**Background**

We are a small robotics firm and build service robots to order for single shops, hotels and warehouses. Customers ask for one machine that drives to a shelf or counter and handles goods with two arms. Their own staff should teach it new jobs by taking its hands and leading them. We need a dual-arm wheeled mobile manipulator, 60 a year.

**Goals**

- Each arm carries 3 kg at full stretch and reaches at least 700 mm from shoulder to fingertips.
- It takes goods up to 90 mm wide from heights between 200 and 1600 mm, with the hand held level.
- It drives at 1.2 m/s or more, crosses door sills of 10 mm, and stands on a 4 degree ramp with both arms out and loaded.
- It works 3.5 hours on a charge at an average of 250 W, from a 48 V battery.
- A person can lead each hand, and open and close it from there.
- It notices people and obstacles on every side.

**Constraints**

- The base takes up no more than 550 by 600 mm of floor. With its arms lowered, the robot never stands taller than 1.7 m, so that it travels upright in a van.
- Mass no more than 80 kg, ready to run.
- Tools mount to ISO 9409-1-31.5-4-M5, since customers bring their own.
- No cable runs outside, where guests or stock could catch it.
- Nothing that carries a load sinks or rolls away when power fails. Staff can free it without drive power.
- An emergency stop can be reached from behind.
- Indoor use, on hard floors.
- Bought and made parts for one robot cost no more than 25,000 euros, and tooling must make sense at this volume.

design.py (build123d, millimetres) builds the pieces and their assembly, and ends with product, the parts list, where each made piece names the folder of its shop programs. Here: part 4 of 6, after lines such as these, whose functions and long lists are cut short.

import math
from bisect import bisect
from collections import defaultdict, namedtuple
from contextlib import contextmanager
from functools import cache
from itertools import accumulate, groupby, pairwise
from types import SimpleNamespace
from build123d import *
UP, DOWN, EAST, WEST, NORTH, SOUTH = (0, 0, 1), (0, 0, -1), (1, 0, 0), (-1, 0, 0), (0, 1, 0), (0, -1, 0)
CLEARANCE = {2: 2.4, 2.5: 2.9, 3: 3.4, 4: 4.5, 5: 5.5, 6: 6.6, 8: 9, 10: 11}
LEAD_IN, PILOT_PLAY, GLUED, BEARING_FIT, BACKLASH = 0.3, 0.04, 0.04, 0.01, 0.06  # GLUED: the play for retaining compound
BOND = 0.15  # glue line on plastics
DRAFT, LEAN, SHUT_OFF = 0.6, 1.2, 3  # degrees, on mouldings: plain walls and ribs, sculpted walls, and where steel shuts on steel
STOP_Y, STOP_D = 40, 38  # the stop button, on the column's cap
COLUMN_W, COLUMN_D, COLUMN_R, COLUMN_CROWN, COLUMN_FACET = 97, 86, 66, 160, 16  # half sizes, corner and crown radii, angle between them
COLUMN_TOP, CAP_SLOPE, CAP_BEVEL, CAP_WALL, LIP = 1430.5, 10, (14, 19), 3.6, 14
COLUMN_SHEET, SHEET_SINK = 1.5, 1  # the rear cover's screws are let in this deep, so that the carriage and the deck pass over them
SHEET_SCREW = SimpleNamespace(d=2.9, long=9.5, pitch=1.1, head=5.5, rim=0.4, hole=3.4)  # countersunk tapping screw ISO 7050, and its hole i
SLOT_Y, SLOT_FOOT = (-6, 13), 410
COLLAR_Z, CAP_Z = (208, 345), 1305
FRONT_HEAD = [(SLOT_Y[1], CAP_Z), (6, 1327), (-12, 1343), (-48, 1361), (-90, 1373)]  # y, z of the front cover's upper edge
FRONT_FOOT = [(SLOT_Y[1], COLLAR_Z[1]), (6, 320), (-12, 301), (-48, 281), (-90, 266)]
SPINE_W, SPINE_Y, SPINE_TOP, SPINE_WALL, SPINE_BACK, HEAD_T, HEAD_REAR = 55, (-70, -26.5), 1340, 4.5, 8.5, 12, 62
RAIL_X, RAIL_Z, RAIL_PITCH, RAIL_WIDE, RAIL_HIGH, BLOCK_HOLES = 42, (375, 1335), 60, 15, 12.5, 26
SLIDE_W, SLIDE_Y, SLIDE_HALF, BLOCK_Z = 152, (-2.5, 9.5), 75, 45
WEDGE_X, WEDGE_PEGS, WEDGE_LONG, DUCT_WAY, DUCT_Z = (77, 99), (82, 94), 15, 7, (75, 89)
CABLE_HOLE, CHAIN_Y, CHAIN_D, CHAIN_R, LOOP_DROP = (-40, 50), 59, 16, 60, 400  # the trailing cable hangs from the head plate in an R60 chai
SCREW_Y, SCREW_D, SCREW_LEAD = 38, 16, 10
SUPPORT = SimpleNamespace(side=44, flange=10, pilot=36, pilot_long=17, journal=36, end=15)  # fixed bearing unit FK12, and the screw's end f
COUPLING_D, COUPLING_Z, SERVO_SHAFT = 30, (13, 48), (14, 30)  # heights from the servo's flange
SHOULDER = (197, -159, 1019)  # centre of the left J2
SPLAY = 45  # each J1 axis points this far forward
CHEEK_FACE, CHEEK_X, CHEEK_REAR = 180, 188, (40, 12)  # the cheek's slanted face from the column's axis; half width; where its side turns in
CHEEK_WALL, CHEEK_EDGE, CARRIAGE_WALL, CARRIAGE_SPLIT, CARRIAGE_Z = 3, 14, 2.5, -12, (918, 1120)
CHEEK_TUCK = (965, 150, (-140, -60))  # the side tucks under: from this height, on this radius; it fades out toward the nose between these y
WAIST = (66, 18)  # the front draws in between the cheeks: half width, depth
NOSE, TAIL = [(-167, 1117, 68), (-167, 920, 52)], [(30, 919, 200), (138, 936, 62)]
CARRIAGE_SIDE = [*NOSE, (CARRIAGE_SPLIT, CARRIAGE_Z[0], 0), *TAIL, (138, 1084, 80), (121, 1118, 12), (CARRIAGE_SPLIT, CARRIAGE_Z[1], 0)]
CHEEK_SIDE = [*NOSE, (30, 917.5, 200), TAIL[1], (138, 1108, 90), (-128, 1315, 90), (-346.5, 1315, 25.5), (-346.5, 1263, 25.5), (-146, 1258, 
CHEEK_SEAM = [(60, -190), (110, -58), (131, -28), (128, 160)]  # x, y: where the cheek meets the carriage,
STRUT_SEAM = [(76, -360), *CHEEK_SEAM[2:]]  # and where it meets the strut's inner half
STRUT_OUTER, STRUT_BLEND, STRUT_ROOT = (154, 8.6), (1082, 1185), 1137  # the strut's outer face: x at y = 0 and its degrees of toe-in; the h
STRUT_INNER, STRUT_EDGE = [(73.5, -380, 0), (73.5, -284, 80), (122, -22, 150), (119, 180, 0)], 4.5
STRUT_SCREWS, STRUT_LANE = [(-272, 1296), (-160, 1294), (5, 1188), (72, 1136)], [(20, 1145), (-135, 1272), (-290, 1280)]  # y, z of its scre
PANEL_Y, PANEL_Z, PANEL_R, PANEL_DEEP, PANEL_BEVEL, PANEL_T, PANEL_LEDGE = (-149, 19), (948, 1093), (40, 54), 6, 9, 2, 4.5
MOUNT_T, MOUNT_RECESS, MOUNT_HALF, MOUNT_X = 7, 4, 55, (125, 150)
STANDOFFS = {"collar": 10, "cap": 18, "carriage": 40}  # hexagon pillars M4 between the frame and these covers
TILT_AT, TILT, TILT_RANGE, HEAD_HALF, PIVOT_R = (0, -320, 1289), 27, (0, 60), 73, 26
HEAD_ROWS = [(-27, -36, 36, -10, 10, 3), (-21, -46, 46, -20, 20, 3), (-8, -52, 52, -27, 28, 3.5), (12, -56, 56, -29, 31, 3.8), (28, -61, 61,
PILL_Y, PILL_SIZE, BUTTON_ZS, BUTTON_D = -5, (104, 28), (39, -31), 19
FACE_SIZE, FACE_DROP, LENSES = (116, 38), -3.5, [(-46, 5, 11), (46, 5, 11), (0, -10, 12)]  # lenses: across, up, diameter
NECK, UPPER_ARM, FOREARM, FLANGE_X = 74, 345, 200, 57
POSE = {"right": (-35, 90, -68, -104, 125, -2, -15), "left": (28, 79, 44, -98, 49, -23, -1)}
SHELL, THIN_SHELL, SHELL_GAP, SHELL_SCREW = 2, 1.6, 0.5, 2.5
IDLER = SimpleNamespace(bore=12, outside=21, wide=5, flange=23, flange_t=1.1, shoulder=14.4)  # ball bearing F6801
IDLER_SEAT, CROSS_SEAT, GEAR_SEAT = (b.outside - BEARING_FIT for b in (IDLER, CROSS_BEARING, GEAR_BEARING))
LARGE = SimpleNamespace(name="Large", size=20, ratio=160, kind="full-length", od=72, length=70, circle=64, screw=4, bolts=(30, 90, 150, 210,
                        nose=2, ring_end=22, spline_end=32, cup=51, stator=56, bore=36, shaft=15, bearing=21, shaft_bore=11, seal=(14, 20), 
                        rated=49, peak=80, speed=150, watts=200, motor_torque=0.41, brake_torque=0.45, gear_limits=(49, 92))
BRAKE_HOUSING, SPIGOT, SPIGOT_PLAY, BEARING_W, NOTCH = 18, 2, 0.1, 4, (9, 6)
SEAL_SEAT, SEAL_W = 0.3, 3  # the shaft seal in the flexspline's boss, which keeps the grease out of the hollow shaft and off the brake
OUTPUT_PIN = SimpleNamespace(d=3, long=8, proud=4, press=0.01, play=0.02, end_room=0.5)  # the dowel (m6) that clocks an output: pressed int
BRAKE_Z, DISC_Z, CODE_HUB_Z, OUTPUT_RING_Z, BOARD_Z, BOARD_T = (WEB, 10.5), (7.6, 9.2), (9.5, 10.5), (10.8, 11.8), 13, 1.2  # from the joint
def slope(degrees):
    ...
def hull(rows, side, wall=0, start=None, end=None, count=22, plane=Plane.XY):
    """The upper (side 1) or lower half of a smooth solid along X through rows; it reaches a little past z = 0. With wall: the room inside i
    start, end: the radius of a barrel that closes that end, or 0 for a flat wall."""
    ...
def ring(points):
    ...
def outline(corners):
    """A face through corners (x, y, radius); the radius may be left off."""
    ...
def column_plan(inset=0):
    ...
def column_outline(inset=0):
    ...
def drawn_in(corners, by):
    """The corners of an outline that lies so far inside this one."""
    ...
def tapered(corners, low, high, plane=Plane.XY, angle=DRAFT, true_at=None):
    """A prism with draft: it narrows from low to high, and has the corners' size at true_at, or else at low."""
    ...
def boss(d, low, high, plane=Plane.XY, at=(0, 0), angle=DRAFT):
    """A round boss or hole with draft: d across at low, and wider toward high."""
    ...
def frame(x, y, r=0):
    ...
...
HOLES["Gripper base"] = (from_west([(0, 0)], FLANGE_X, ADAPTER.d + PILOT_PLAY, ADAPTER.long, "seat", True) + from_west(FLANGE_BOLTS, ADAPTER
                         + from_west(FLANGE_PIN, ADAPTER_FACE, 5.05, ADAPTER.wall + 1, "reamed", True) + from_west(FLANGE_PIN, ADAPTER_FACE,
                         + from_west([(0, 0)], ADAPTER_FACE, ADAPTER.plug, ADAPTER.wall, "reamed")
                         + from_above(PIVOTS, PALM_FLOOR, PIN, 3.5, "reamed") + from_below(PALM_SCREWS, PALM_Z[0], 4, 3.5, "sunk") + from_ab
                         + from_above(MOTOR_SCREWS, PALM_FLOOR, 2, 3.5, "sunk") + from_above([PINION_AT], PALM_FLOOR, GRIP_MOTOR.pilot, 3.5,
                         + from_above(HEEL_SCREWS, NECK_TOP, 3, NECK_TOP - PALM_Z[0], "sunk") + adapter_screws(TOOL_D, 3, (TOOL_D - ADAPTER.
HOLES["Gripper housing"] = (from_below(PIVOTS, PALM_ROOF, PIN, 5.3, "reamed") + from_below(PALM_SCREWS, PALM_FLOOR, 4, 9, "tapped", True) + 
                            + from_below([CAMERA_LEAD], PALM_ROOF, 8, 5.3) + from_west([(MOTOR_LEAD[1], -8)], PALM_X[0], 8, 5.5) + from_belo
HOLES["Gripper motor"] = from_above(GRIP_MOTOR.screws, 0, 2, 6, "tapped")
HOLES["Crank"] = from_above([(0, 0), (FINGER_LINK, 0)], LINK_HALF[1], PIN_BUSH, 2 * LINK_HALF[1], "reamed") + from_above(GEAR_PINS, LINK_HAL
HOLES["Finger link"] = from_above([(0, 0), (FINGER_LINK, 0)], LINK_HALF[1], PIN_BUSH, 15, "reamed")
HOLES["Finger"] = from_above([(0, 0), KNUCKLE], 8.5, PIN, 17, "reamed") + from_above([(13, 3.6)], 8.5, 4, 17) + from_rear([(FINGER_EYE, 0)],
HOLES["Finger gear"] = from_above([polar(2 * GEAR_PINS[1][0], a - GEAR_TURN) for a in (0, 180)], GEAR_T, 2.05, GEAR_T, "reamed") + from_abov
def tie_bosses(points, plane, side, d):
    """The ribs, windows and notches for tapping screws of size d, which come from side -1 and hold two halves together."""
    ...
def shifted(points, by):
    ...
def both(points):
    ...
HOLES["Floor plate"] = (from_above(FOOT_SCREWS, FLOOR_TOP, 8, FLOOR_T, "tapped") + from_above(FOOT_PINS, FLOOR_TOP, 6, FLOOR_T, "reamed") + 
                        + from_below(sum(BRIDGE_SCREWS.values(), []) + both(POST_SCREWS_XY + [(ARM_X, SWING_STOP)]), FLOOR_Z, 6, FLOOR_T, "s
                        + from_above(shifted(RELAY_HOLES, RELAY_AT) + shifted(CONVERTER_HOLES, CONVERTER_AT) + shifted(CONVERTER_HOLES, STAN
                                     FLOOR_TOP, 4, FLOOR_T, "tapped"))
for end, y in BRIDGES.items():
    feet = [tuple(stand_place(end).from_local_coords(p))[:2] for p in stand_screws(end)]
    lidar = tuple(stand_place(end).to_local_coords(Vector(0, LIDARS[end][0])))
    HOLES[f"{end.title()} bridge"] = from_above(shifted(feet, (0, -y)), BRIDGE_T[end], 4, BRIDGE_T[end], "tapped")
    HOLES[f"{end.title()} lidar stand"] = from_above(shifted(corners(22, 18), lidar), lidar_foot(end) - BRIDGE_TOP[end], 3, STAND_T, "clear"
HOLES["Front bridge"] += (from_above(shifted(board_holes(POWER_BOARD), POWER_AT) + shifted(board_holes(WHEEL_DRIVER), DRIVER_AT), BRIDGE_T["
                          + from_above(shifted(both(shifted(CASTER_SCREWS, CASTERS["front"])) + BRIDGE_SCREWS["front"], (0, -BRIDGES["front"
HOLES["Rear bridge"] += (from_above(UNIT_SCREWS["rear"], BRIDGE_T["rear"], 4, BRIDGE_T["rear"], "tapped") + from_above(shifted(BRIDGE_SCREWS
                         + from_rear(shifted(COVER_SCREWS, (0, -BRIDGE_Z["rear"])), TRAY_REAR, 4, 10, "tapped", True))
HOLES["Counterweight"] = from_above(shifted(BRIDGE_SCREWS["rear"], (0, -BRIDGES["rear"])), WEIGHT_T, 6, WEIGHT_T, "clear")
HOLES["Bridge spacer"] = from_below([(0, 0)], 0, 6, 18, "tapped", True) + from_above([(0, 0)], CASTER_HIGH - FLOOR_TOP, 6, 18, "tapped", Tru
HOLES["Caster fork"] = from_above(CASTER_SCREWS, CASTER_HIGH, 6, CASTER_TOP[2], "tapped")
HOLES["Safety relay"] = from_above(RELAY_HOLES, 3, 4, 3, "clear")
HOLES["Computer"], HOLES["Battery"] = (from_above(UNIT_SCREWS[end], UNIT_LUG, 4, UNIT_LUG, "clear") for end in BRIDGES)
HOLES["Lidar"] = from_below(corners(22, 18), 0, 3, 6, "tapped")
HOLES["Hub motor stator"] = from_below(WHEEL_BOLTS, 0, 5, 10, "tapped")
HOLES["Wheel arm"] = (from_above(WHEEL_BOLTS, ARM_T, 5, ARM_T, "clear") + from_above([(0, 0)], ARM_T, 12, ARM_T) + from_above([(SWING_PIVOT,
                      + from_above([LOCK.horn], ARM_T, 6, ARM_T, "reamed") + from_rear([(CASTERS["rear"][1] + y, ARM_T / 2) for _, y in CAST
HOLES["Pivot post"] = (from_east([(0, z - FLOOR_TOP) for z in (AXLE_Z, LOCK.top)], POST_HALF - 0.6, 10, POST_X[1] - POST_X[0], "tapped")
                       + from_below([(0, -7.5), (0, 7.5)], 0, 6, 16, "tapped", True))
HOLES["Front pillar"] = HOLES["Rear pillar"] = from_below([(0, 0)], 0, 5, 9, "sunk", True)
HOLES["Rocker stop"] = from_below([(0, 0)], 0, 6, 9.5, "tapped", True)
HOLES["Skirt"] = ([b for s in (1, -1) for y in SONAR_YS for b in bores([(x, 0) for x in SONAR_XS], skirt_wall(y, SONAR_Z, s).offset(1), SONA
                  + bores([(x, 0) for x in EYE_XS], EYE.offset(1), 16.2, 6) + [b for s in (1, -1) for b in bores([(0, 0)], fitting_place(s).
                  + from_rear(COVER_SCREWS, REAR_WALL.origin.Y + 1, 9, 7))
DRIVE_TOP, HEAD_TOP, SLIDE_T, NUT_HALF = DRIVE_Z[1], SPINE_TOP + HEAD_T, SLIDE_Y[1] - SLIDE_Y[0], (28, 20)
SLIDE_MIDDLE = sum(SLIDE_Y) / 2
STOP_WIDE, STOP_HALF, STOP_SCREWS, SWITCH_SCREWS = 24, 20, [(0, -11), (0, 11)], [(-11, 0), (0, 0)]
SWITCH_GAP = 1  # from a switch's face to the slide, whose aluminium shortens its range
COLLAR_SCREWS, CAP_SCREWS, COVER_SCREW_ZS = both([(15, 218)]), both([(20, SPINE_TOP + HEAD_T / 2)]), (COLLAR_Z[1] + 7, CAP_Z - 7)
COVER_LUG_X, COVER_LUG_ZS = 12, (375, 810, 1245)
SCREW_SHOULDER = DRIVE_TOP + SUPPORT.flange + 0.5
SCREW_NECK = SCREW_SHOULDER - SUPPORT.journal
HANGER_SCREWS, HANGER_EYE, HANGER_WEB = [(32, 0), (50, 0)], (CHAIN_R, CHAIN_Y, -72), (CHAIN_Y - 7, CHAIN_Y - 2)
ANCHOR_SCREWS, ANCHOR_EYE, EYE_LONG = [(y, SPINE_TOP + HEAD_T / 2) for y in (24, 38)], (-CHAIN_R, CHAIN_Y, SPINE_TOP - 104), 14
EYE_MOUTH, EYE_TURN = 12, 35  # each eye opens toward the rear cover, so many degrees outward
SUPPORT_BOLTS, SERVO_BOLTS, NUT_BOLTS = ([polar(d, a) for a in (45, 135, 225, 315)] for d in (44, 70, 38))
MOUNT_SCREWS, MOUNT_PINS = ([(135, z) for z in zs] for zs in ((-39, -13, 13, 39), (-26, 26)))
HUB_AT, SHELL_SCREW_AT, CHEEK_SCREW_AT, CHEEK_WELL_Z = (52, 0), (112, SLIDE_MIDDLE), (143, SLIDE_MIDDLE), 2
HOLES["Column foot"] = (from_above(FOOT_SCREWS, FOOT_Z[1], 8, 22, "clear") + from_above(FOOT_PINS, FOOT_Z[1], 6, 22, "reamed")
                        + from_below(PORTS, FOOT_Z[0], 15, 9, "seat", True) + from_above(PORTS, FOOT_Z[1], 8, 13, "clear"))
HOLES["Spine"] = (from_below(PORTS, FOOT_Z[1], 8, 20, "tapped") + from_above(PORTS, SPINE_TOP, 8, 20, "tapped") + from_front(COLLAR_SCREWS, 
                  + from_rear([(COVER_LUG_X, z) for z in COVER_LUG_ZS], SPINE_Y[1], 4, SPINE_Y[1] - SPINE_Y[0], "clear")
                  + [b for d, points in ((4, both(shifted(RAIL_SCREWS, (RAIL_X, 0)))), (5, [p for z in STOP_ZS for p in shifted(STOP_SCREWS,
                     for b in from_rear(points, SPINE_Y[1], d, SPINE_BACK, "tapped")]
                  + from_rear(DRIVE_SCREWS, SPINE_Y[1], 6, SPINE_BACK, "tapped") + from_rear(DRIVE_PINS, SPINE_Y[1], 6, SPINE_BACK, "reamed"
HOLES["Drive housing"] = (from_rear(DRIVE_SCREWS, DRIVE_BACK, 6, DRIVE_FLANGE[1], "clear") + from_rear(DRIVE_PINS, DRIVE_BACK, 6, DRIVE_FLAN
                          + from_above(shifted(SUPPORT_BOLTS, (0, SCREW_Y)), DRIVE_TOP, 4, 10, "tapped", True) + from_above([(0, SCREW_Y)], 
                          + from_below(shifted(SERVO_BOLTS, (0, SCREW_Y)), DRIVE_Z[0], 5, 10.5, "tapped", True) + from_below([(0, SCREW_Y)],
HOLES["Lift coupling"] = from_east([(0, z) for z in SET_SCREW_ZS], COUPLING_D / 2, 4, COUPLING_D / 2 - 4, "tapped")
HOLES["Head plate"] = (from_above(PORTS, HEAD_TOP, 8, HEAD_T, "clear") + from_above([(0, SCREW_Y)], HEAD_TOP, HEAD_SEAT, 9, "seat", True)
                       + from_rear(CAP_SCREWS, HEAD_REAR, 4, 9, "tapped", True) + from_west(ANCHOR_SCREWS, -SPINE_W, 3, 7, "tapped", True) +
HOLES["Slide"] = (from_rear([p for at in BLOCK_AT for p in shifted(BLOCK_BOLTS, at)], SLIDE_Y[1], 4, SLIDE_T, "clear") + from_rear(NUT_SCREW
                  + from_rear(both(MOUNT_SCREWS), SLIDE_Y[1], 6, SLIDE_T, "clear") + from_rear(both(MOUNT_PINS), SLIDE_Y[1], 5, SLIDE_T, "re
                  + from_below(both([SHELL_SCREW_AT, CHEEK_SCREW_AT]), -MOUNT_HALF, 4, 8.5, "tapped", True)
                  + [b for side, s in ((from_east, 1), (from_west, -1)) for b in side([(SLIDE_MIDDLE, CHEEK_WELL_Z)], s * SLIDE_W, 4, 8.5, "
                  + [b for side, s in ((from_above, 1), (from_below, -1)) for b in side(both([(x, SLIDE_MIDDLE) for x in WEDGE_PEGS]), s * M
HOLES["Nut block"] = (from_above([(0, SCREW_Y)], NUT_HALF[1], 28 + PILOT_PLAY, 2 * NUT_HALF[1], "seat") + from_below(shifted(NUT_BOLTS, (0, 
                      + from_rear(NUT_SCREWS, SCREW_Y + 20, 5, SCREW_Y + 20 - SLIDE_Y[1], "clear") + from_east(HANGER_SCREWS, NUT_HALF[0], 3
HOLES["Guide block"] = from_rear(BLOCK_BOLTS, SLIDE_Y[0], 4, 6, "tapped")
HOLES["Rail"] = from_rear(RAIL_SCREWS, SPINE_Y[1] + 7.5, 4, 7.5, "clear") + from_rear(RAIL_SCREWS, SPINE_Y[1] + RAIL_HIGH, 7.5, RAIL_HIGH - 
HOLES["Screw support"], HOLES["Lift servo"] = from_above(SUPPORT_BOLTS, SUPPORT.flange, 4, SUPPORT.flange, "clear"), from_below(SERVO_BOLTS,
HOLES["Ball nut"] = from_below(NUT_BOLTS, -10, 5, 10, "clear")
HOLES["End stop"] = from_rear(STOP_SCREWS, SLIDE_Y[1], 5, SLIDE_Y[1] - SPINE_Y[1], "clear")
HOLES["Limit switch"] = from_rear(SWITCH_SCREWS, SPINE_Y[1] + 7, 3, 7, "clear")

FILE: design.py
def slide_outline():
    half = [(SLIDE_W, -MOUNT_HALF, 3), (SLIDE_W, MOUNT_HALF, 3), (72, MOUNT_HALF, 6), (66, SLIDE_HALF, 4)]
    side = [(66, -SLIDE_HALF, 4), (72, -MOUNT_HALF, 6), *half]
    return outline(side + [(-x, z, r) for x, z, r in side[::-1]])


def make_slide():
    """Reaches through both slots; z = 0 is the shoulders' height."""
    with BuildPart() as part:
        add(prism(slide_outline(), -SLIDE_Y[1], -SLIDE_Y[0], Plane.XZ))
        drill(HOLES["Slide"])
    return part.part


def make_wedge(duct=False):
    """Stands on the slide's edge by two pegs, and is as thick as the slide. The taller one holds the cables, one above the other."""
    half, long, shoulder = SLIDE_T / 2, WEDGE_X[1] - WEDGE_X[0], DUCT_Z[1] - MOUNT_HALF - 4 if duct else 3
    with BuildPart() as part:
        add(prism(outline([(-half, BOND), (half, BOND), (half, shoulder, 10), (0, shoulder + WEDGE_LONG + 1, 0.8), (-half, shoulder, 10)]), -long / 2, long / 2, Plane.YZ))
        add([rod(4 - 2 * BOND, -5, BOND, at=(x - sum(WEDGE_X) / 2, 0)) for x in WEDGE_PEGS])
        if duct:
            cut(prism(oblong((-DUCT_WAY / 2, DUCT_WAY / 2), [z - MOUNT_HALF for z in DUCT_Z], DUCT_WAY / 2 - 0.5), -long, long, Plane.YZ))
    return part.part


def make_nut_block():
    with BuildPart() as part:
        add(box((-NUT_HALF[0], NUT_HALF[0]), (SLIDE_Y[1], SCREW_Y + 20), (-NUT_HALF[1], NUT_HALF[1])))
        drill(HOLES["Nut block"])
    return part.part


def rail_section(play=0):
    y, half = SPINE_Y[1], RAIL_WIDE / 2 + play
    side = [(half, y), (half, y + 6), (half - 1.5, y + 7.5), (half, y + 9), (half, y + RAIL_HIGH + play)]
    return outline(side + [(-x, y) for x, y in side[::-1]])


def make_rail():
    return solid(prism(rail_section(), *RAIL_Z), holes=HOLES["Rail"])


def make_guide_block():
    return solid(box((-17, 17), (SPINE_Y[1] + 4.5, SLIDE_Y[0]), (-28.5, 28.5)) - prism(rail_section(0.06), -30, 30), holes=HOLES["Guide block"])


def make_end_stop():
    with BuildPart() as part:
        add(box((-STOP_WIDE / 2, STOP_WIDE / 2), (SPINE_Y[1], SLIDE_Y[1]), (-STOP_HALF, STOP_HALF)))
        drill(HOLES["End stop"])
    return part.part


def make_limit_switch():
    return solid(box((-16, 16), (SPINE_Y[1], SPINE_Y[1] + 7), (-8, 8)), box((7, 16), (SPINE_Y[1], SLIDE_Y[0] - SWITCH_GAP), (-8, 8)), holes=HOLES["Limit switch"])


def make_cable_gland():
    """M16, for a cable of 10."""
    return solid(turned([(5.2, -8), (8, -8), (8, 0), (7.6, 0), (7.6, 5.5), (10.6, 5.5), (10.6, 20), (7.6, 25), (5.2, 25)]), prism(outline([polar(21.9, 60 * k) for k in range(6)]) - disc(12), 0, 3.5))


def chain_eye(u, v, z):
    """The end of the cable chain clips into it, and the cable is tied there."""
    add(rod(CHAIN_D + 5, z, z + EYE_LONG, at=(u, v)))
    cut(rod(CHAIN_D, z, z + EYE_LONG, at=(u, v)), Pos(u, v, z) * Rot(Z=math.copysign(EYE_TURN, -u)) * box((-EYE_MOUTH / 2, EYE_MOUTH / 2), (0, CHAIN_D), (0, EYE_LONG)))


def make_cable_hanger():
    """Carries the chain's moving end, so that its weight stays off the hub board's plug."""
    x, (u, v, z) = NUT_HALF[0], HANGER_EYE
    with BuildPart() as part:
        add(prism(outline([(HANGER_SCREWS[0][0] - 6, 7, 4), (HANGER_SCREWS[0][0] - 6, -7, 4), (v - 8, z), (v + 2, z), (v + 2, -30), (SCREW_Y + 20, 7, 4)]), x, x + 4, Plane.YZ))
        add(prism(outline([(x + 4, -7), (x + 4, z), (u, z), (u, z + EYE_LONG), (u - CHAIN_D / 2, z + EYE_LONG)]), -HANGER_WEB[1], -HANGER_WEB[0], Plane.XZ))
        chain_eye(*HANGER_EYE)
        drill(from_east(HANGER_SCREWS, x + 4, 3, 4, "clear"))
    return part.part


def make_chain_anchor():
    """Hangs from the head plate, and holds the chain's fixed end behind the screw."""
    x, (u, v, z), top = -SPINE_W, ANCHOR_EYE, HEAD_TOP
    with BuildPart() as part:
        add(prism(outline([(ANCHOR_SCREWS[0][0] - 6, top, 4), (ANCHOR_SCREWS[0][0] - 6, SPINE_TOP, 4), (v - 20, z), (v - 8, z), (v - 8, z + EYE_LONG), (ANCHOR_SCREWS[1][0] + 8, top, 4)]), x - 4, x, Plane.YZ))
        add(box((u - 5, x), (v - 14, v - 4), (z, z + EYE_LONG)))
        chain_eye(*ANCHOR_EYE)
        drill(from_west(ANCHOR_SCREWS, x - 4, 3, 4, "clear"))
    return part.part


def cover_lug_walls():
    """Bonded inside the front cover, and screwed through the spine from behind; a second boss keeps it square."""
    skin, seat = (lambda inset: prism(column_outline(COLUMN_SHEET + BOND + inset), -FAR, FAR)), -SPINE_Y[0]
    bosses = [less(boss(9, seat, COLUMN_D, Plane.XZ, p), boss(4.7, seat + 11, seat, Plane.XZ, p)) for p in both([(COVER_LUG_X, 0)])]
    return Moulding(common(skin(0), tapered(frame((-22, 22), (-12, 12), 2), seat, 90, Plane.XZ)), skin(SHELL), lips=[common(b, skin(SHELL / 2)) for b in bosses])


def make_cover_lug():
    return moulded(cover_lug_walls())


def with_flat(d, low, high):
    return prism(disc(d) & oblong((-d, d / 2 - 1), (-d, d), 0), low, high)


def make_ball_screw():
    return solid(with_flat(10, SCREW_NECK - SUPPORT.end, SCREW_NECK),
                 turned([(0, SCREW_NECK), (6, SCREW_NECK), (6, SCREW_SHOULDER), (SCREW_D / 2, SCREW_SHOULDER), (SCREW_D / 2, HEAD_TOP - 10), (6.5, HEAD_TOP - 10), (6.5, HEAD_TOP - 8),
                         (5 + BEARING_FIT / 2, HEAD_TOP - 8), (5 + BEARING_FIT / 2, HEAD_TOP), (0, HEAD_TOP)]))


def make_ball_nut():
    return solid(sleeve(28, SCREW_D + 0.1, 0, 47), sleeve(48, SCREW_D + 0.1, -10, 0) & box((-30, 30), (-20, 20), (-10, 0)), holes=HOLES["Ball nut"])


def make_screw_support():
    half, low, high = SUPPORT.side / 2, -SUPPORT.pilot_long, SUPPORT.flange
    with BuildPart() as part:
        add([prism(oblong((-half, half), (-half, half), 5), 0, high), rod(SUPPORT.pilot - PILOT_PLAY, low, 0)])
        cut(rod(19.1, low, high), rod(24.1, low + 5.9, high - 4.9))
        drill(HOLES["Screw support"])
    return part.part


def make_support_sleeve():
    """The inner rings, spacers and locknut of the fixed bearing."""
    low = -SUPPORT.pilot_long
    return solid(sleeve(19, 12, low - 8, SCREW_SHOULDER - DRIVE_TOP), sleeve(24, 12, low + 6, SUPPORT.flange - 5))


def make_lift_servo():
    """Its flange lies on z = 0, its shaft points up."""
    with BuildPart() as part:
        add([prism(oblong((-30, 30), (-30, 30), 4), -136, 0), rod(50 - PILOT_PLAY, 0, 3)])
        cut(rod(SERVO_SHAFT[0] + 0.1, -20, 3), *(prism(oblong(sorted((x * 0.8, x * 2)), sorted((y * 0.8, y * 2)), 4), -136, -7) for x, y in SERVO_BOLTS))
        drill(HOLES["Lift servo"])
    return part.part


def make_servo_shaft():
    return solid(rod(SERVO_SHAFT[0], -19.9, COUPLING_Z[0]), with_flat(SERVO_SHAFT[0], COUPLING_Z[0], SERVO_SHAFT[1]))


def make_lift_coupling():
    """Two hubs with D bores; their jaws still catch if the spider between them fails."""
    low, high = COUPLING_Z
    with BuildPart() as part:
        add(rod(COUPLING_D, low, high))
        cut(with_flat(SERVO_SHAFT[0] + 0.02, low, sum(COUPLING_Z) / 2), with_flat(10.02, low, high))
        drill(HOLES["Lift coupling"])
    return part.part


def front_cover_edges(gap=0):
    return [Edge.make_spline([Vector(y + gap, z + way * gap) for y, z in edge]) for edge, way in ((FRONT_HEAD, 1), (FRONT_FOOT, -1))]


def front_cover_zone(gap=0):
    """The part of the column that the black front cover takes."""
    head, foot = front_cover_edges(gap)
    return prism(Face(Wire([head, foot, Edge.make_line(head @ 0, foot @ 0), Edge.make_line(head @ 1, foot @ 1)])), -120, 120, Plane.YZ)


def column_wall(outer, inner, low, high):
    return prism(column_outline(outer), low, high) - prism(column_outline(inner), low, high)


def slot_zone():
    return box((-120, 120), (SLOT_Y[0], SLOT_Y[1] + 1), (SLOT_FOOT, 1400))


def make_front_cover():
    with BuildPart() as part:
        add(column_wall(0, COLUMN_SHEET, 200, 1400) & front_cover_zone())
        cut(slot_zone())
    return part.part


HOLES["Rear cover"] = from_rear([(0, z) for z in COVER_SCREW_ZS], COLUMN_D, SHEET_SCREW.hole, 2 * COLUMN_SHEET, "let-in")


def make_rear_cover():
    with BuildPart() as part:
        add(column_wall(0, COLUMN_SHEET, COLLAR_Z[1] + 0.3, CAP_Z - 0.3) & box((-120, 120), (SLOT_Y[1] + 0.2, 120), (0, 1400)))
        drill(HOLES["Rear cover"])
    return part.part

def seal_section():
    """Lines one edge of a slot; x = 0 is the column's side, y = 0 the cover's edge. Two lips lean outward and meet, so that a finger only shuts them tighter; the wedges on the slide part them as it passes."""
    tip = (SLOT_Y[0] - SLOT_Y[1]) / 2
    return outline([(0, 0), (0, -1.5), (-20, -1.5), (-20, -2.2), (-0.5, tip + 1), (-0.5, tip), (-23, -2.4), (-23, 0), (-4.5, 0), (-4.5, 1.6), (-COLUMN_SHEET - 0.1, 1.6), (-COLUMN_SHEET - 0.1, 0)])


SEAL_Z = (SLOT_FOOT + 0.5, CAP_Z - LIP - 0.5)


def make_slot_seal():
    with BuildPart() as part:
        add(prism(seal_section(), 0, SEAL_Z[1] - SEAL_Z[0]))
    return part.part


HOLES["Collar"] = from_front(COLLAR_SCREWS, 1.2 - COLUMN_D, 4, 5, "sunk") + from_rear([(0, COVER_SCREW_ZS[0])], COLUMN_D - COLUMN_SHEET, 2.2, 5)
STOP_PLACE = Plane((0, STOP_Y, COLUMN_TOP + STOP_Y * slope(CAP_SLOPE)), x_dir=EAST, z_dir=(0, -math.sin(math.radians(CAP_SLOPE)), math.cos(math.radians(CAP_SLOPE))))
HOLES["Column cap"] = (from_rear(CAP_SCREWS, COLUMN_D - 0.8, 4, 5.4, "sunk") + from_rear([(0, COVER_SCREW_ZS[1])], COLUMN_D - COLUMN_SHEET, 2.2, 5)
                       + bores([(0, 0)], STOP_PLACE.offset(1), 22.4, 6))


def column_end(body, way, rim, crest, screws, seat):
    """The cap (way 1) or the collar: its rim follows the two sheet covers, and a lip lies behind each. rim, crest: the rim's height at the rear and in front. seat: the y of the pads for its screws."""
    zone = joined(front_cover_zone(0.4), behind(way, level(rim)))
    lip = lambda z, band: less(common(tapered(column_plan(COLUMN_SHEET + 0.1), z + way * 5, z - way * 50, true_at=z), band), body(CAP_WALL - 0.1))
    edge = Pos(Y=way * 2) * front_cover_edges()[way < 0].trim(0.42, 1)
    band = prism(Face.extrude(edge, (0, -way * (LIP - 2), 0)), -120, 120, Plane.YZ)
    pad = lambda x, y, z, wide: tapered(frame((x - wide / 2, x + wide / 2), sorted((y, 1.2 * y))), z, z + way * 170, angle=-DRAFT)
    stiffener = pad(0, COLUMN_D - 5.2, rim - way * (LIP - 1), 6)
    rear = box((-120, 120), (SLOT_Y[1] + 4, 120), sorted((rim - way * LIP, rim + way)))
    return Moulding(body(0), zone, body(CAP_WALL), [stiffener, *(pad(x, seat + math.copysign(0.1, seat), z - way * 7, 8) for x, z in screws)],
                    [lip(crest, band), lip(rim, rear), common(stiffener, box((-9, 9), (0, COLUMN_D - 2.5), sorted((rim - way * LIP, rim))))])


def collar_moulding():
    body = lambda inset: tapered(column_plan(inset), COLLAR_Z[1] + 2 * LIP + inset, COLLAR_Z[0] - inset, true_at=COLLAR_Z[1] - 40)
    return column_end(body, -1, COLLAR_Z[1], FRONT_FOOT[-1][1], COLLAR_SCREWS, SPINE_Y[0] - STANDOFFS["collar"])


def make_collar():
    return moulded(collar_moulding(), HOLES["Collar"])


@cache
def cap_body(inset=0):
    lid = Plane((0, 0, COLUMN_TOP - inset), z_dir=(0, -math.sin(math.radians(CAP_SLOPE)), math.cos(math.radians(CAP_SLOPE))), x_dir=EAST)
    body = tapered(column_plan(inset), CAP_Z - 2 * LIP - inset, COLUMN_TOP + 30, true_at=CAP_Z + 30).split(lid, Keep.BOTTOM)
    top = body.faces().sort_by(Axis.Z)[-1]
    body = body.chamfer(*(size * (1 - inset / 40) for size in CAP_BEVEL), top.edges(), top)
    corners = [e for e in body.edges() if e.center().Z > CAP_Z and abs((e @ 1 - e @ 0).dot(lid.z_dir)) < CAP_BEVEL[0] / 2]
    return body.fillet(CAP_WALL / 2, corners) if inset else body


def cap_moulding():
    """Two hollow posts under the lid take a blow on the stop button to the head plate."""
    cap = column_end(cap_body, 1, CAP_Z, FRONT_HEAD[-1][1], CAP_SCREWS, HEAD_REAR + STANDOFFS["cap"])
    posts = [less(boss(12, HEAD_TOP + 0.2, COLUMN_TOP + 20, at=p), boss(7, COLUMN_TOP + 20, HEAD_TOP, at=p)) for p in both([(24, 55)])]
    return cap._replace(ribs=[*cap.ribs, *posts])


def make_column_cap():
    return moulded(cap_moulding(), HOLES["Column cap"])


# ======== Carriage, yoke and camera head. Left pieces; the right ones are their mirror images

def arm_frames(side):
    """The mount's frame and those of the seven links."""
    s, q = 1 if side == "left" else -1, POSE[side]
    out = Vector(s * math.cos(math.radians(SPLAY)), -math.sin(math.radians(SPLAY)), 0)
    frames = [Plane((s * SHOULDER[0], *SHOULDER[1:]), x_dir=out, z_dir=out.cross(Vector(DOWN))).location]
    for move in (Rot(X=q[0]), Rot(Z=q[1]), Rot(X=q[2]) * Pos(X=UPPER_ARM), Rot(Z=q[3]), Rot(X=q[4]) * Pos(X=FOREARM), Rot(Z=q[5]), Rot(Y=q[6])):
        frames.append(frames[-1] * move)
    return frames


MOUNT = Plane(arm_frames("left")[0])
MOUNT_FACE_X = -NECK - LARGE.length
MOUNT_MIDDLE = MOUNT_FACE_X + (MOUNT_RECESS - MOUNT_T) / 2
MOUNT_FOOT = MOUNT.to_local_coords(Vector(0, SLIDE_Y[0], SHOULDER[2]))
MOUNT_SEAT = Plane(MOUNT_FOOT, x_dir=MOUNT.to_local_coords(Vector(1, SLIDE_Y[0], SHOULDER[2])) - MOUNT_FOOT, z_dir=MOUNT.to_local_coords(Vector(0, SLIDE_Y[0] + 1, SHOULDER[2])) - MOUNT_FOOT)
FRONT_SCREW = tuple(MOUNT.from_local_coords((MOUNT_MIDDLE, 0, 0)))[:2]
PANEL = Plane(SHOULDER, x_dir=(-1, -1, 0), z_dir=(1, -1, 0))
HEAD = Pos(TILT_AT) * Rot(X=TILT) * Rot(Z=-90)
TILT_BOLTS, CAMERA_SCREWS, CAMERA_DEEP = [polar(41, a) for a in (90, 210, 330)], [(-24, 10), (24, 10)], 18
STRUT_FACE, CUP_D, CUP_LONG = STRUT_INNER[0][0], 26, {"left": 5, "right": 11}

HOLES["Tilt hub"] = from_east([(0, CUP_LONG["right"] / 2)], CUP_D / 2, 4, CUP_D / 2 - 3.4, "tapped")
HOLES["Head camera"] = from_below(CAMERA_SCREWS, -CAMERA_DEEP, 3, 7, "tapped")
HOLES["Shoulder mount"] = (housing_holes(LARGE, J1[1], MOUNT_T) + from_east([(0, 0)], MOUNT_FACE_X + MOUNT_RECESS, LARGE.od + SPIGOT_PLAY, MOUNT_RECESS, "seat", True)
                           + bores(MOUNT_SCREWS, MOUNT_SEAT, 6, 13, "tapped", True) + bores(MOUNT_PINS, MOUNT_SEAT, 5, 9, "reamed", True)
                           + [b for side, y in ((from_rear, MOUNT_HALF), (from_front, -MOUNT_HALF)) for b in side([(MOUNT_MIDDLE, 0)], y, 4, 8.5, "tapped", True)])


def make_shoulder_mount():
    """A plate behind J1, with a slanted foot on the slide."""
    face, back = MOUNT_FACE_X + MOUNT_RECESS, MOUNT_FACE_X - MOUNT_T
    inner, outer = (MOUNT_SEAT.from_local_coords((x, 0, 0)) for x in MOUNT_X)
    with BuildPart() as part:
        add(prism(outline([(back, -42, 2), (face, -42, 2), (face, outer.Z - (face - outer.X), 3), (outer.X, outer.Z), (inner.X, inner.Z), (back, inner.Z - (back - inner.X), 9)]), -MOUNT_HALF, MOUNT_HALF, Plane.XZ))
        cut(board_room(LARGE, J1[1]), prism(stadium(LARGE.od + 18, NOTCH[0]), MOUNT_FACE_X + 0.5, face, Plane.YZ))
        drill(HOLES["Shoulder mount"])
    return part.part


def cheek_plan(inset=0):
    """The corners of the cheek's face, seen from above: square to J1, along the side, and turning in at the rear."""
    reach, (y, turn) = CHEEK_FACE * math.sqrt(2), CHEEK_REAR
    return drawn_in([(0, -400), (40, -400), (40, 40 - reach, 40), (CHEEK_X, CHEEK_X - reach, 130), (CHEEK_X, y, 150), (CHEEK_X - 160 * slope(turn), y + 160), (0, y + 160)], inset)


def under_face(depth):
    return prism(outline(cheek_plan(depth)), 800, 1300)


@cache
def face_x(y, depth=0):
    return (outline(cheek_plan(depth)) & Edge.make_line((0, y), (300, y))).vertices().sort_by(Axis.X)[-1].X


def eased(v, low, high):
    """From 0 at low to 1 at high, without a kink at either."""
    t = min(max((v - low) / (high - low), 0), 1)
    return t * t * (3 - 2 * t)


def cheek_x(y, z):
    """The face of the cheek, which tucks under below and flows into that of the strut above."""
    start, radius, fade = CHEEK_TUCK
    return face_x(y) + eased(z, *STRUT_BLEND) * (STRUT_OUTER[0] + y * slope(STRUT_OUTER[1]) - face_x(y)) - eased(y, *fade) * max(start - z, 0) ** 2 / (2 * radius)


def seam_x(y):
    (x0, y0), (x1, y1) = STRUT_SEAM[:2] if y < STRUT_SEAM[1][1] else STRUT_SEAM[1:]
    return x0 + (x1 - x0) * (y - y0) / (y1 - y0)


def beside(seam, way, z=(0, FAR), gap=0):
    """All that lies outboard (way 1) or inboard of a seam."""
    line = [(x + gap, y) for x, y in seam]
    return prism(outline([(line[0][0], -FAR), *line, (line[-1][0], FAR), (way * FAR, FAR), (way * FAR, -FAR)]), *z)


def carriage_body(inset):
    """Sections of the side view, whose nose draws back toward the middle."""
    half, deep = WAIST
    side = lambda back: [(y + back, z, r) for y, z, r in NOSE] + CARRIAGE_SIDE[len(NOSE):]
    return Solid.make_loft([Plane.YZ.offset(k * half / 3) * outline(drawn_in(side(deep * math.cos(min(abs(k), 3) * math.pi / 6) ** 2), inset)).outer_wire() for k in range(-7, 8)])


PAD_Z = SHOULDER[2] - MOUNT_HALF - STANDOFFS["carriage"]
SHELL_FEET = {"front": both([FRONT_SCREW]), "rear": both([SHELL_SCREW_AT])}
for end, points in SHELL_FEET.items():
    HOLES[f"{end.title()} carriage shell"] = from_below(points, CARRIAGE_Z[0] + 1.2, 4, 5, "sunk")
for side, s in (("Left", 1), ("Right", -1)):
    HOLES[f"{side} cheek"] = from_below([(s * CHEEK_SCREW_AT[0], CHEEK_SCREW_AT[1])], CARRIAGE_Z[0], 4, 6.2, "sunk")


def floor_pad(at, way):
    """A low rib on a cover's floor, which a standoff bears on. It runs that way until it meets the wall."""
    return tapered(frame((-8, 0), (-4.5, 4.5)), -6, 110, Plane((*at, PAD_Z), x_dir=UP, z_dir=way), -DRAFT, 0)


def carriage_moulding(end):
    way = -1 if end == "front" else 1
    column = column_plan(-2.5)
    column = [*column[:3], (COLUMN_W + 4, CARRIAGE_SPLIT), *column[3:], (-COLUMN_W - 4, CARRIAGE_SPLIT)]
    sides = beside(CHEEK_SEAM, 1, gap=-0.4)
    between = prism(outline([(140, CARRIAGE_SPLIT - way * 20), (130, way * 180), (-130, way * 180), (-140, CARRIAGE_SPLIT - way * 20)]), 0, FAR)
    return Moulding(carriage_body(1), behind(-way, Plane.XZ.offset(-CARRIAGE_SPLIT - 0.2 * way)), common(carriage_body(1 + CARRIAGE_WALL), between),
                    [floor_pad(p, (0, way, 0)) for p in SHELL_FEET[end]], windows=[sides, sides.mirror(Plane.YZ)], notches=[prism(outline(column), 0, FAR)])


def make_carriage_shell(end):
    return moulded(carriage_moulding(end), HOLES[f"{end.title()} carriage shell"])

def cheek_body(inset=0):
    """Cheek and strut as one: the side view, drawn out to their face, with a round edge."""
    def x(y, z):
        return cheek_x(y, z) - inset * math.hypot(1, (cheek_x(y + 1, z) - cheek_x(y - 1, z)) / 2, (cheek_x(y, z + 1) - cheek_x(y, z - 1)) / 2)
    face = Face.make_surface_from_array_of_points([[(x(y, z), y, z) for y in range(-370, 171, 15)] for z in range(890, 1341, 15)], 0.02, min_deg=3)
    body = common(tapered(drawn_in(CHEEK_SIDE, inset), 50 - inset, 200, Plane.YZ, true_at=105), Solid.extrude(face, (-200, 0, 0))).solid()
    return body.fillet(CHEEK_EDGE - inset, max((f for f in body.faces() if f.center().X > 60), key=lambda f: f.area).edges())


def panel_corners(grow=0):
    return drawn_in([(y, z, PANEL_R[y > 0]) for y, z, _ in frame(PANEL_Y, PANEL_Z)], -grow)


def panel_rim(grow, depth):
    """Points round the panel, so far below the cheek's face."""
    edges = outline(panel_corners()).outer_wire()
    points = [(edges @ (k / 48), (edges % (k / 48)).cross(Vector(UP))) for k in range(48)]
    points = [p + out * (grow * math.copysign(1, out.dot(p - edges.center(CenterOf.MASS)))) for p, out in points]
    return [(face_x(p.X, depth), p.X, p.Y) for p in points]


def panel_recess(wall=0):
    """The bevelled recess, with a ledge for the panel; with wall, its back."""
    rims = [panel_rim(1.5 * PANEL_BEVEL + 0.6 * wall, 0.8 * wall - PANEL_DEEP / 2), panel_rim(wall, PANEL_DEEP + 0.5 * wall), panel_rim(wall - 0.5, 2.5 * PANEL_DEEP)]
    rims = [[(220, y, z) for _, y, z in rims[0]], *rims, [(40, y, z) for _, y, z in rims[-1]]]
    return less(Solid.make_loft([ring(r) for r in rims], ruled=True), under_face(PANEL_DEEP + PANEL_T + BOND + wall))


@cache
def cheek_moulding():
    """The cheek with the outer half of its strut. A well under the panel is screwed to the slide's end, and the floor to a standoff."""
    well = SLIDE_MIDDLE, SHOULDER[2] + CHEEK_WELL_Z
    tongue = tapered(frame((well[0] - 8.5, 40), (well[1] - 10, well[1] + 10), 8), 140, 200, Plane.YZ, true_at=CHEEK_X - PANEL_DEEP)
    opening = less(tapered(panel_corners(-PANEL_LEDGE), 200, 60, Plane.YZ, true_at=CHEEK_X), tongue)
    return Moulding(cheek_body(), joined(beside(CHEEK_SEAM, -1, (0, STRUT_ROOT)), beside(STRUT_SEAM, -1, (STRUT_ROOT, FAR))), cheek_body(CHEEK_WALL),
                    [panel_recess(CHEEK_WALL), boss(12.5, SLIDE_W, CHEEK_X, Plane.YZ, well), floor_pad(CHEEK_SCREW_AT, EAST), *(boss(6.5, seam_x(y), 200, Plane.YZ, (y, z)) for y, z in STRUT_SCREWS)],
                    windows=[panel_recess(), opening, boss(8.4, SLIDE_W + 3, CHEEK_X, Plane.YZ, well), boss(CLEARANCE[4], SLIDE_W - 1, SLIDE_W + 4, Plane.YZ, well)],
                    notches=[boss(2.2, seam_x(y) + 10, seam_x(y) - 1, Plane.YZ, (y, z)) for y, z in STRUT_SCREWS])


def handed(shape, side, holes=()):
    with BuildPart() as part:
        add(shape if side == "left" else shape.mirror(Plane.YZ))
        drill(holes)
    return part.part


@cache
def cheek_blank():
    return moulded(cheek_moulding())


def make_cheek(side):
    return handed(cheek_blank(), side, HOLES[f"{side.title()} cheek"])


PILL, PILL_HIGH = Plane((CHEEK_X - PANEL_DEEP, PILL_Y, SHOULDER[2] + sum(BUTTON_ZS) / 2), x_dir=UP, z_dir=EAST), 0.8
for side, holes, s in (("Left", from_east, 1), ("Right", from_west, -1)):
    HOLES[f"{side} shoulder panel"] = holes([(PILL_Y, SHOULDER[2] + z) for z in BUTTON_ZS], s * (PILL.origin.X + PILL_HIGH), 16.5, 3.5)


def panel_walls():
    """Its collar sits on J1's housing by six crush ribs, and steadies the cheek and the yoke."""
    back, foot = PANEL_DEEP + PANEL_T, -NECK - 14
    edge = Face(ring([tuple(PANEL.to_local_coords(Vector(face_x(y, PANEL_DEEP + PANEL_T * eased(y, *PANEL_Y)), y, z)))[:2] for _, y, z in panel_rim(-0.6, back)]))
    pill = tapered(frame(*((-size / 2, size / 2) for size in PILL_SIZE), PILL_SIZE[1] / 2 - 0.5), -0.5, PILL_HIGH, PILL, 50)
    ribs = [rod(2, foot, foot + 3, PANEL, polar(LARGE.od + 2, a)) for a in range(30, 360, 60)]
    return Moulding(joined(common(under_face(PANEL_DEEP), prism(edge, -160, 0, PANEL)), pill), less(under_face(back), boss(LARGE.od + 4.6, foot, -NECK, PANEL)),
                    windows=[less(boss(LARGE.od + 1.2, foot, 0, PANEL), *ribs)])


def make_shoulder_panel(side):
    return handed(moulded(panel_walls()), side, HOLES[f"{side.title()} shoulder panel"])


def strut_body(inset=0):
    plan = drawn_in([*STRUT_INNER, (300, STRUT_INNER[-1][1], 0), (300, STRUT_INNER[0][1], 0)], inset)
    body = common(tapered(drawn_in(CHEEK_SIDE, inset + 0.3), 150 + inset, 60, Plane.YZ, true_at=105), prism(outline(plan), 0, FAR)).solid()
    faces = [f for f in body.faces() if f.normal_at().X < -0.9]
    return body.fillet(STRUT_EDGE - inset, [e for f in faces for e in f.edges() if sum(e in other.edges() for other in faces) == 1])


HOLES["Right strut"] = from_below([(-STRUT_FACE - CUP_LONG["right"] / 2, TILT_AT[1])], TILT_AT[2] - PIVOT_R - 1, 4.5, PIVOT_R + 2 - CUP_D / 2)  # for the set screw


def strut_moulding(side):
    """The strut's inner half, screwed to the cheek. The left one holds the cup for the head's bearing, the right one the hub for the tilt motor's shaft."""
    pivot, floor, toe = TILT_AT[1:], STRUT_FACE + CUP_LONG[side], CHEEK_SEAM[2][1] + 1
    foot = tapered([(-200, 900), (-200, STRUT_ROOT - 5), (toe, STRUT_ROOT - 5), (toe, CARRIAGE_Z[1] - 0.5), (160, CARRIAGE_Z[1] - 3), (160, 900)], 160, 50, Plane.YZ, true_at=120)
    wells = lambda d, depth: [boss(d, seam_x(y) - depth, 60, Plane.YZ, (y, z)) for y, z in STRUT_SCREWS]
    return Moulding(strut_body(), beside(STRUT_SEAM, 1), strut_body(CARRIAGE_WALL), [boss(CUP_D + 4.5, floor + 2, 60, Plane.YZ, pivot), *wells(10, 0)],
                    windows=[boss(CUP_D + BOND, floor if side == "left" else floor + 1, 60, Plane.YZ, pivot), boss(IDLER.outside - 3, floor + 3, 60, Plane.YZ, pivot), *wells(6.2, CARRIAGE_WALL), *wells(3.2, -1)], notches=[foot])


def make_strut(side):
    return handed(moulded(strut_moulding(side)), side, HOLES.get(f"{side.title()} strut", ()))


def cup_profile(side):
    c, r, long, bore = LEAD_IN, CUP_D / 2, CUP_LONG[side], IDLER_SEAT / 2 if side == "left" else 4
    return [(r, 0), (r, long - c), (r - c, long)], [(bore, long), (bore, c), (bore + c, 0)]


def make_bearing_cup():
    with BuildPart() as part:
        add(turned(sum(cup_profile("left"), [])))
    return part.part


def make_tilt_hub():
    with BuildPart() as part:
        add(turned(sum(cup_profile("right"), [])))
        drill(HOLES["Tilt hub"])
    return part.part


CAMERA_POSTS, CAMERA_RIB, HEAD_TIES = shifted(CAMERA_SCREWS, (0, FACE_DROP)), 3.6, [(10, -38), (10, 38)]
HOLES["Camera head"] = (from_front(TILT_BOLTS[:1], 3 - HEAD_HALF, 1.7, 4.5) + from_west(CAMERA_POSTS, HEAD_ROWS[0][0], 6, 6)
                        + from_east(CAMERA_POSTS, HEAD_ROWS[-1][0] - CAMERA_DEEP + 0.2, 3, CAMERA_RIB + 0.4, "clear"))
HOLES["Camera chin"] = from_front(TILT_BOLTS[1:], 3 - HEAD_HALF, 1.7, 4.5)


def head_walls(side):
    """X looks out, Y runs along the tilt axis toward the left strut. The upper half carries the camera; the chin is screwed to it from below."""
    front, back = HEAD_ROWS[-1][0], HEAD_ROWS[-1][0] - CAMERA_DEEP
    tube = lambda d, y0, y1: common(rod(d, -80, 80, Plane((0, 0, 0), x_dir=(0, 0, -side), z_dir=NORTH)), Pos(Y=(y0 + y1) / 2) * wedge((y1 - y0) / 2, side))
    pod = lambda wall=0: hull(HEAD_ROWS, side, wall, start=0, end=0, count=14)
    ribs, windows, notches = tie_bosses(HEAD_TIES, Plane.XY, side, 2.9)
    ribs += [tapered(frame((back - CAMERA_RIB, back), (y - 4.5, y + 4.5)), 40, z - 4.5, true_at=z + 2) for y, z in CAMERA_POSTS * (side > 0)]
    edge = FACE_DROP + 15.2 * side
    notches += [prism(outline([(-52.6, -side), (52.6, -side), (52.2, edge, 6), (-52.2, edge, 6)]), front - 5, front + 1, Plane.YZ), rod(IDLER.bore + BOND, 60, 80, ACROSS)]
    motor_seat = joined(turned([(r, y - HEAD_HALF) for r, y in ((0, 0.6), (23.9, 0.6), (23.8, 3), (17.7, 3), (17.6, 9), (0, 9))], ACROSS), slide_shank(PIVOT_R + 1, 0.9 - HEAD_HALF, -120, ACROSS))
    return Moulding(joined(pod(), tube(2 * PIVOT_R - 1, 0.6 - HEAD_HALF, HEAD_HALF - 1.4)), behind(side), joined(pod(SHELL), tube(2 * PIVOT_R - 6, 7 - HEAD_HALF, HEAD_HALF - 5.4)),
                    ribs, (), windows, notches, [(motor_seat, SOUTH)])


def make_camera_head(side):
    return moulded(head_walls(side), HOLES["Camera head" if side > 0 else "Camera chin"])

def head_pivot_profile():
    """A spigot for the head, a collar, and the journal for the bearing, which begins at z = 0."""
    c, r, collar, spigot = LEAD_IN, (IDLER.bore + BEARING_FIT) / 2, IDLER.shoulder / 2, IDLER.bore / 2
    return [(spigot - c, -4.8), (spigot, c - 4.8), (spigot, -0.8), (collar, -0.8), (collar, 0), (r, 0), (r, IDLER.wide - c), (r - c, IDLER.wide)], [(4, IDLER.wide), (4, -4.8)]


def make_head_pivot():
    with BuildPart() as part:
        add(turned(sum(head_pivot_profile(), [])))
    return part.part


def make_camera_face():
    x, z = FACE_SIZE[0] / 2, FACE_SIZE[1] / 2
    with BuildPart() as part:
        add(prism(outline([(-x + 9, -z, 12), (x - 9, -z, 12), (x + 2, z, 11), (-x - 2, z, 11)]), 0, 3))
        chamfer(part.edges().group_by(Axis.Z)[-1], 1.2)
        drill([b for u, v, d in LENSES for b in from_above([(u, v)], 3, d, 3)])
    return part.part


def make_head_camera():
    return solid(prism(oblong((-52, 52), (-15, 15), 6), -CAMERA_DEEP, 0), *(rod(d - 3, 0, 1.5, at=(u, v)) for u, v, d in LENSES), holes=HOLES["Head camera"])


def make_tilt_motor():
    """Its flange lies on z = 0, its shaft points to +z."""
    with BuildPart() as part:
        add([rod(35, -24, 0), rod(47, 0, 1)])
        cut(rod(8.1, -10, 2))
        drill(from_above(TILT_BOLTS, 1, 2.4, 1))
    return part.part


def make_tilt_shaft():
    return solid(rod(8, -9.9, 3), with_flat(7.98, 3, 14))


# ======== Where each copy goes, what holds it, and in what order

PLACES, BODIES, JOINS, JOINTS, COUPLES, DRIVES, LOOPS, STOPS, BENDS, TOOLS, CABLES = defaultdict(list), defaultdict(list), [], [], [], [], [], [], [], [], []
ORDER, WHEELS = [[]], []


class Site:
    """A body, and the frame in which its pieces are placed."""

    def __init__(self, body, frame=Location()):
        self.body, self.frame = body, frame.location if isinstance(frame, Plane) else frame

    def at(self, place, body=None):
        return Site(body or self.body, self.frame * (place.location if isinstance(place, Plane) else place))

    def point(self, p=(0, 0, 0)):
        return [round(v, 3) for v in Plane(self.frame).from_local_coords(p)]

    def way(self, v):
        return [round(c, 6) for c in (Plane(self.frame).from_local_coords(v) - self.frame.position).normalized()]

    def place(self, name, at=Location()):
        PLACES[name].append(self.at(at).frame)
        BODIES[self.body].append(copy := f"{name}-{len(PLACES[name])}")
        return copy

    def step(self, copies, way, travel):
        """way may be a list of straight moves, from the place outward."""
        ORDER[-1].append({"put": copies, **({} if not ORDER[-1] else {"path": way} if isinstance(way, list) else {"from": self.way(way), "travel": travel})})

    def put(self, name, way=UP, travel=60, at=Location(), **joins):
        """One copy, or one at each of a list of places, brought from way. joins: kind=the copy that holds it."""
        copies = [self.place(name, a) for a in (at if isinstance(at, list) else [at])]
        self.step(copies, way, travel)
        JOINS.extend([copy, other, kind] for kind, other in joins.items() for copy in copies)
        return copies if isinstance(at, list) else copies[0]

    def fasten(self, name, holes, travel, lift=0, **joins):
        """A screw or pin in each hole, lift outside its mouth."""
        for along in dict.fromkeys(tuple(round(v, 4) for v in b.along) for b in holes):
            some = [b for b in holes if math.dist(b.along, along) < 0.01]
            self.put(name, -Vector(along), travel, [Plane(Vector(b.at) - Vector(b.along) * lift, z_dir=-Vector(b.along)) for b in some], **joins)

    def screws(self, kind, d, length, holes, lift=0, travel=0):
        self.fasten(screw_name(kind, d, length), holes, travel or length + 3, lift)

    def standoffs(self, cover, holes):
        self.fasten(f"Standoff M4x{STANDOFFS[cover]}", holes, 10)

    def pins(self, d, length, holes, proud, hub):
        self.fasten(f"Dowel {d}x{length}", holes, length + 3, proud - length, press=hub)

    @contextmanager
    def aside(self, name, way, travel):
        ORDER.append([])
        yield
        steps = ORDER.pop()
        ORDER[-1].append({"group": name, "steps": steps})
        ORDER[-1].append({"put": [f"@{name}"], **({"from": self.way(way), "travel": travel} if len(ORDER[-1]) > 1 else {})})

    def hinge(self, name, moves, axis=UP, at=(0, 0, 0), **more):
        JOINTS.append({"name": name, "type": "hinge", "on": self.body, "moves": moves, "at": self.point(at), "axis": self.way(axis), **more})

    def bearing(self, name, inner_body, way, travel, shaft=None, housing=None, on_shaft="press"):
        """Both rings of a ball bearing, the outer one on this body. Returns the inner and the outer ring."""
        inner, outer = Site(inner_body, self.frame).place(f"{name} inner ring"), self.place(f"{name} outer ring")
        self.step([inner, outer], way, travel)
        JOINS.extend([ring, other, kind] for ring, other, kind in ((inner, shaft, on_shaft), (outer, housing, "press")) if other)
        return inner, outer


def screw_name(kind, d, length):
    return f"{kind} screw {'M' * (kind != 'Tapping')}{d}x{length}"


def follow(follows, drive, ratio, between, **more):
    COUPLES.append({"follows": follows, "drive": drive, **({"ratio": ratio} if ratio else {}), "between": between, **more})


def build_module(joint, m, case, output, driven=None):
    """One joint module, built aside. case and output: the sites of its housing and of its output flange."""
    rotor, z = case.at(Location(), f"{joint} rotor"), split_z(m)
    name = lambda piece: f"{m.name} {piece}"
    with case.aside(f"{joint} module", DOWN, 70):
        housing = case.put(name("motor housing"))
        front, _ = case.at(Pos(Z=m.spline_end + 3 - BEARING_W)).bearing(name("rotor bearing"), rotor.body, UP, 40, housing=housing)
        stator = case.put(name("stator"), glue=housing)
        with rotor.aside(f"{joint} rotor set", UP, 50):
            shaft = rotor.put(name("rotor shaft"), press=front)
            magnets = rotor.put(name("rotor"), glue=shaft)
            case.at(Pos(Z=z - SPIGOT)).bearing(name("rotor bearing"), rotor.body, UP, 25, shaft=shaft)
        case.put(name("wave washer"), at=Pos(Z=z - SPIGOT + BEARING_W))
        case.put(name("brake housing"))
        case.put(name("O ring"), DOWN, 30, Pos(Z=m.spline_end - 0.4))
        with case.aside(f"{joint} reducer", DOWN, 40):
            gear = [case.place(name("bearing ring")), case.place(name("circular spline")), output.place(name("output flange")), output.place(name("flexspline"))]
            case.step(gear, DOWN, 40)
            output.put(name("shaft seal"), UP, 30, Pos(Z=m.flange_t + SEAL_SEAT), press=gear[3])
            generator = rotor.put(name("wave generator"), UP, 20, glue=shaft)
        case.screws("Cap", m.screw, m.tie, of_kind(name("bearing ring"), "plain"))
        tube = output.put(name("cable tube"), DOWN, 70, glue=gear[2])
        brake = [case.place(name("brake")), rotor.place(name("brake disc"))]
        case.step(brake, UP, 25)
        JOINS.append([brake[1], shaft, "glue"])
        rotor.put(name("motor encoder ring"), UP, 20, glue=shaft)
        output.put(name("output encoder ring"), UP, 20, glue=tube)
        with case.aside(f"{joint} board", UP, 20):  # the guide centres the board and its sensors on the tube, before the screws are tightened
            board = case.put(f"{m.board} driver board", at=Pos(Z=z + BOARD_Z))
            case.put(name("cable guide"), UP, 10, Pos(Z=z), press=board)
        case.screws("Cap", 2, 16, from_above(board_points(m), z + BOARD_Z + BOARD_T, 2, 0))
    wire_module(m, case)
    case.hinge(f"{joint} rotor", rotor.body, DOWN)
    follow(f"{joint} rotor", driven or joint, -m.ratio, [generator, gear[3]], unit=True)
    DRIVES.append({"joint": joint, "by": [stator, magnets], "rated": m.rated, "peak": m.peak, "speed": m.speed, "brake": True})


def sunk_toward(piece, place, rear=True):
    """A frame's countersunk holes for the module at that place: those into its housing, or those into its output."""
    return [b for b in of_kind(piece, "sunk") if Vector(b.along).dot(place.z_dir) * (-1 if rear else 1) > 0.99]


def mount_module(joint, which, link, child, piece, length=12):
    m, case, output = which
    build_module(joint, m, link.at(case), child.at(output))
    link.screws("Sunk", m.screw, length, sunk_toward(piece, case))


def output_pin(site, piece, copy):
    """The dowel of a piece that bolts to a module's output, in the first of its reamed holes. It is pressed in while the piece lies alone on the anvil."""
    site.pins(OUTPUT_PIN.d, OUTPUT_PIN.long, of_kind(piece, "reamed")[:1], OUTPUT_PIN.proud, copy)


def bolt_to_output(which, link, piece, length, travel=0):
    link.screws("Sunk", which[0].screw, length, sunk_toward(piece, which[2], False), travel=travel)


def idler_cheek(link, parent, name, place, fork, pin_piece, d):
    """The dowelled cheek on the far side of a hinge, with its bearing. place: the cheek's frame, its bearing's flange on top."""
    site, piece, pins = link.at(place), f"{name} idler cheek", of_kind(f"{name} fork", "reamed")[-2:]
    thick = of_kind(piece, "seat")[0].depth
    link.pins(pins[0].d, 8, pins, 4, fork)
    with site.aside(f"{link.body} {piece.lower()}", DOWN, 30):
        cheek = site.put(piece)
        site.at(Pos(Z=thick + IDLER.flange_t) * Rot(X=180)).bearing("Idler bearing", parent.body, DOWN, 15, pin_piece, cheek, "glue")
    site.screws("Sunk", d, 10, of_kind(piece, "sunk"))


def shells(link, name):
    """Both halves of a link's shell, and their screws."""
    for side, half in ((1, "outer"), (-1, "inner")):
        if name == "Elbow":
            with link.aside(f"{link.body} {half} shell", (0, side, 0), 60):
                shell = link.put(f"Elbow {half} shell")
                if side < 0:
                    link.put(f"Insert M{SHELL_SCREW}x6", NORTH, 15, elbow_inserts(), press=shell)
        else:
            link.put(f"{name} {half} shell", (0, 0, side), 60)
    for side in (1, -1):
        for fixing, hole in zip(FIXINGS[name](side), shell_holes(name, side)):
            link.screws("White", SHELL_SCREW, fixing.length, [hole])


def line_hole(site, d, length, plane, piece):
    """A nylon bush, where a cable passes a sharp edge; it comes from behind the plane."""
    site.at(plane).put(f"Cable bush {d}x{length}", DOWN, length + 3, glue=piece)


def panel_unit(site, name, wall, d, xs=(0,)):
    """A switch or sensor through a panel, with a ring nut behind it on each barrel."""
    site.put(name, UP, 40)
    site.put(f"Ring nut M{d}", DOWN, 35 if d > 16 else 22, [Pos(x, 0, -wall) for x in xs])
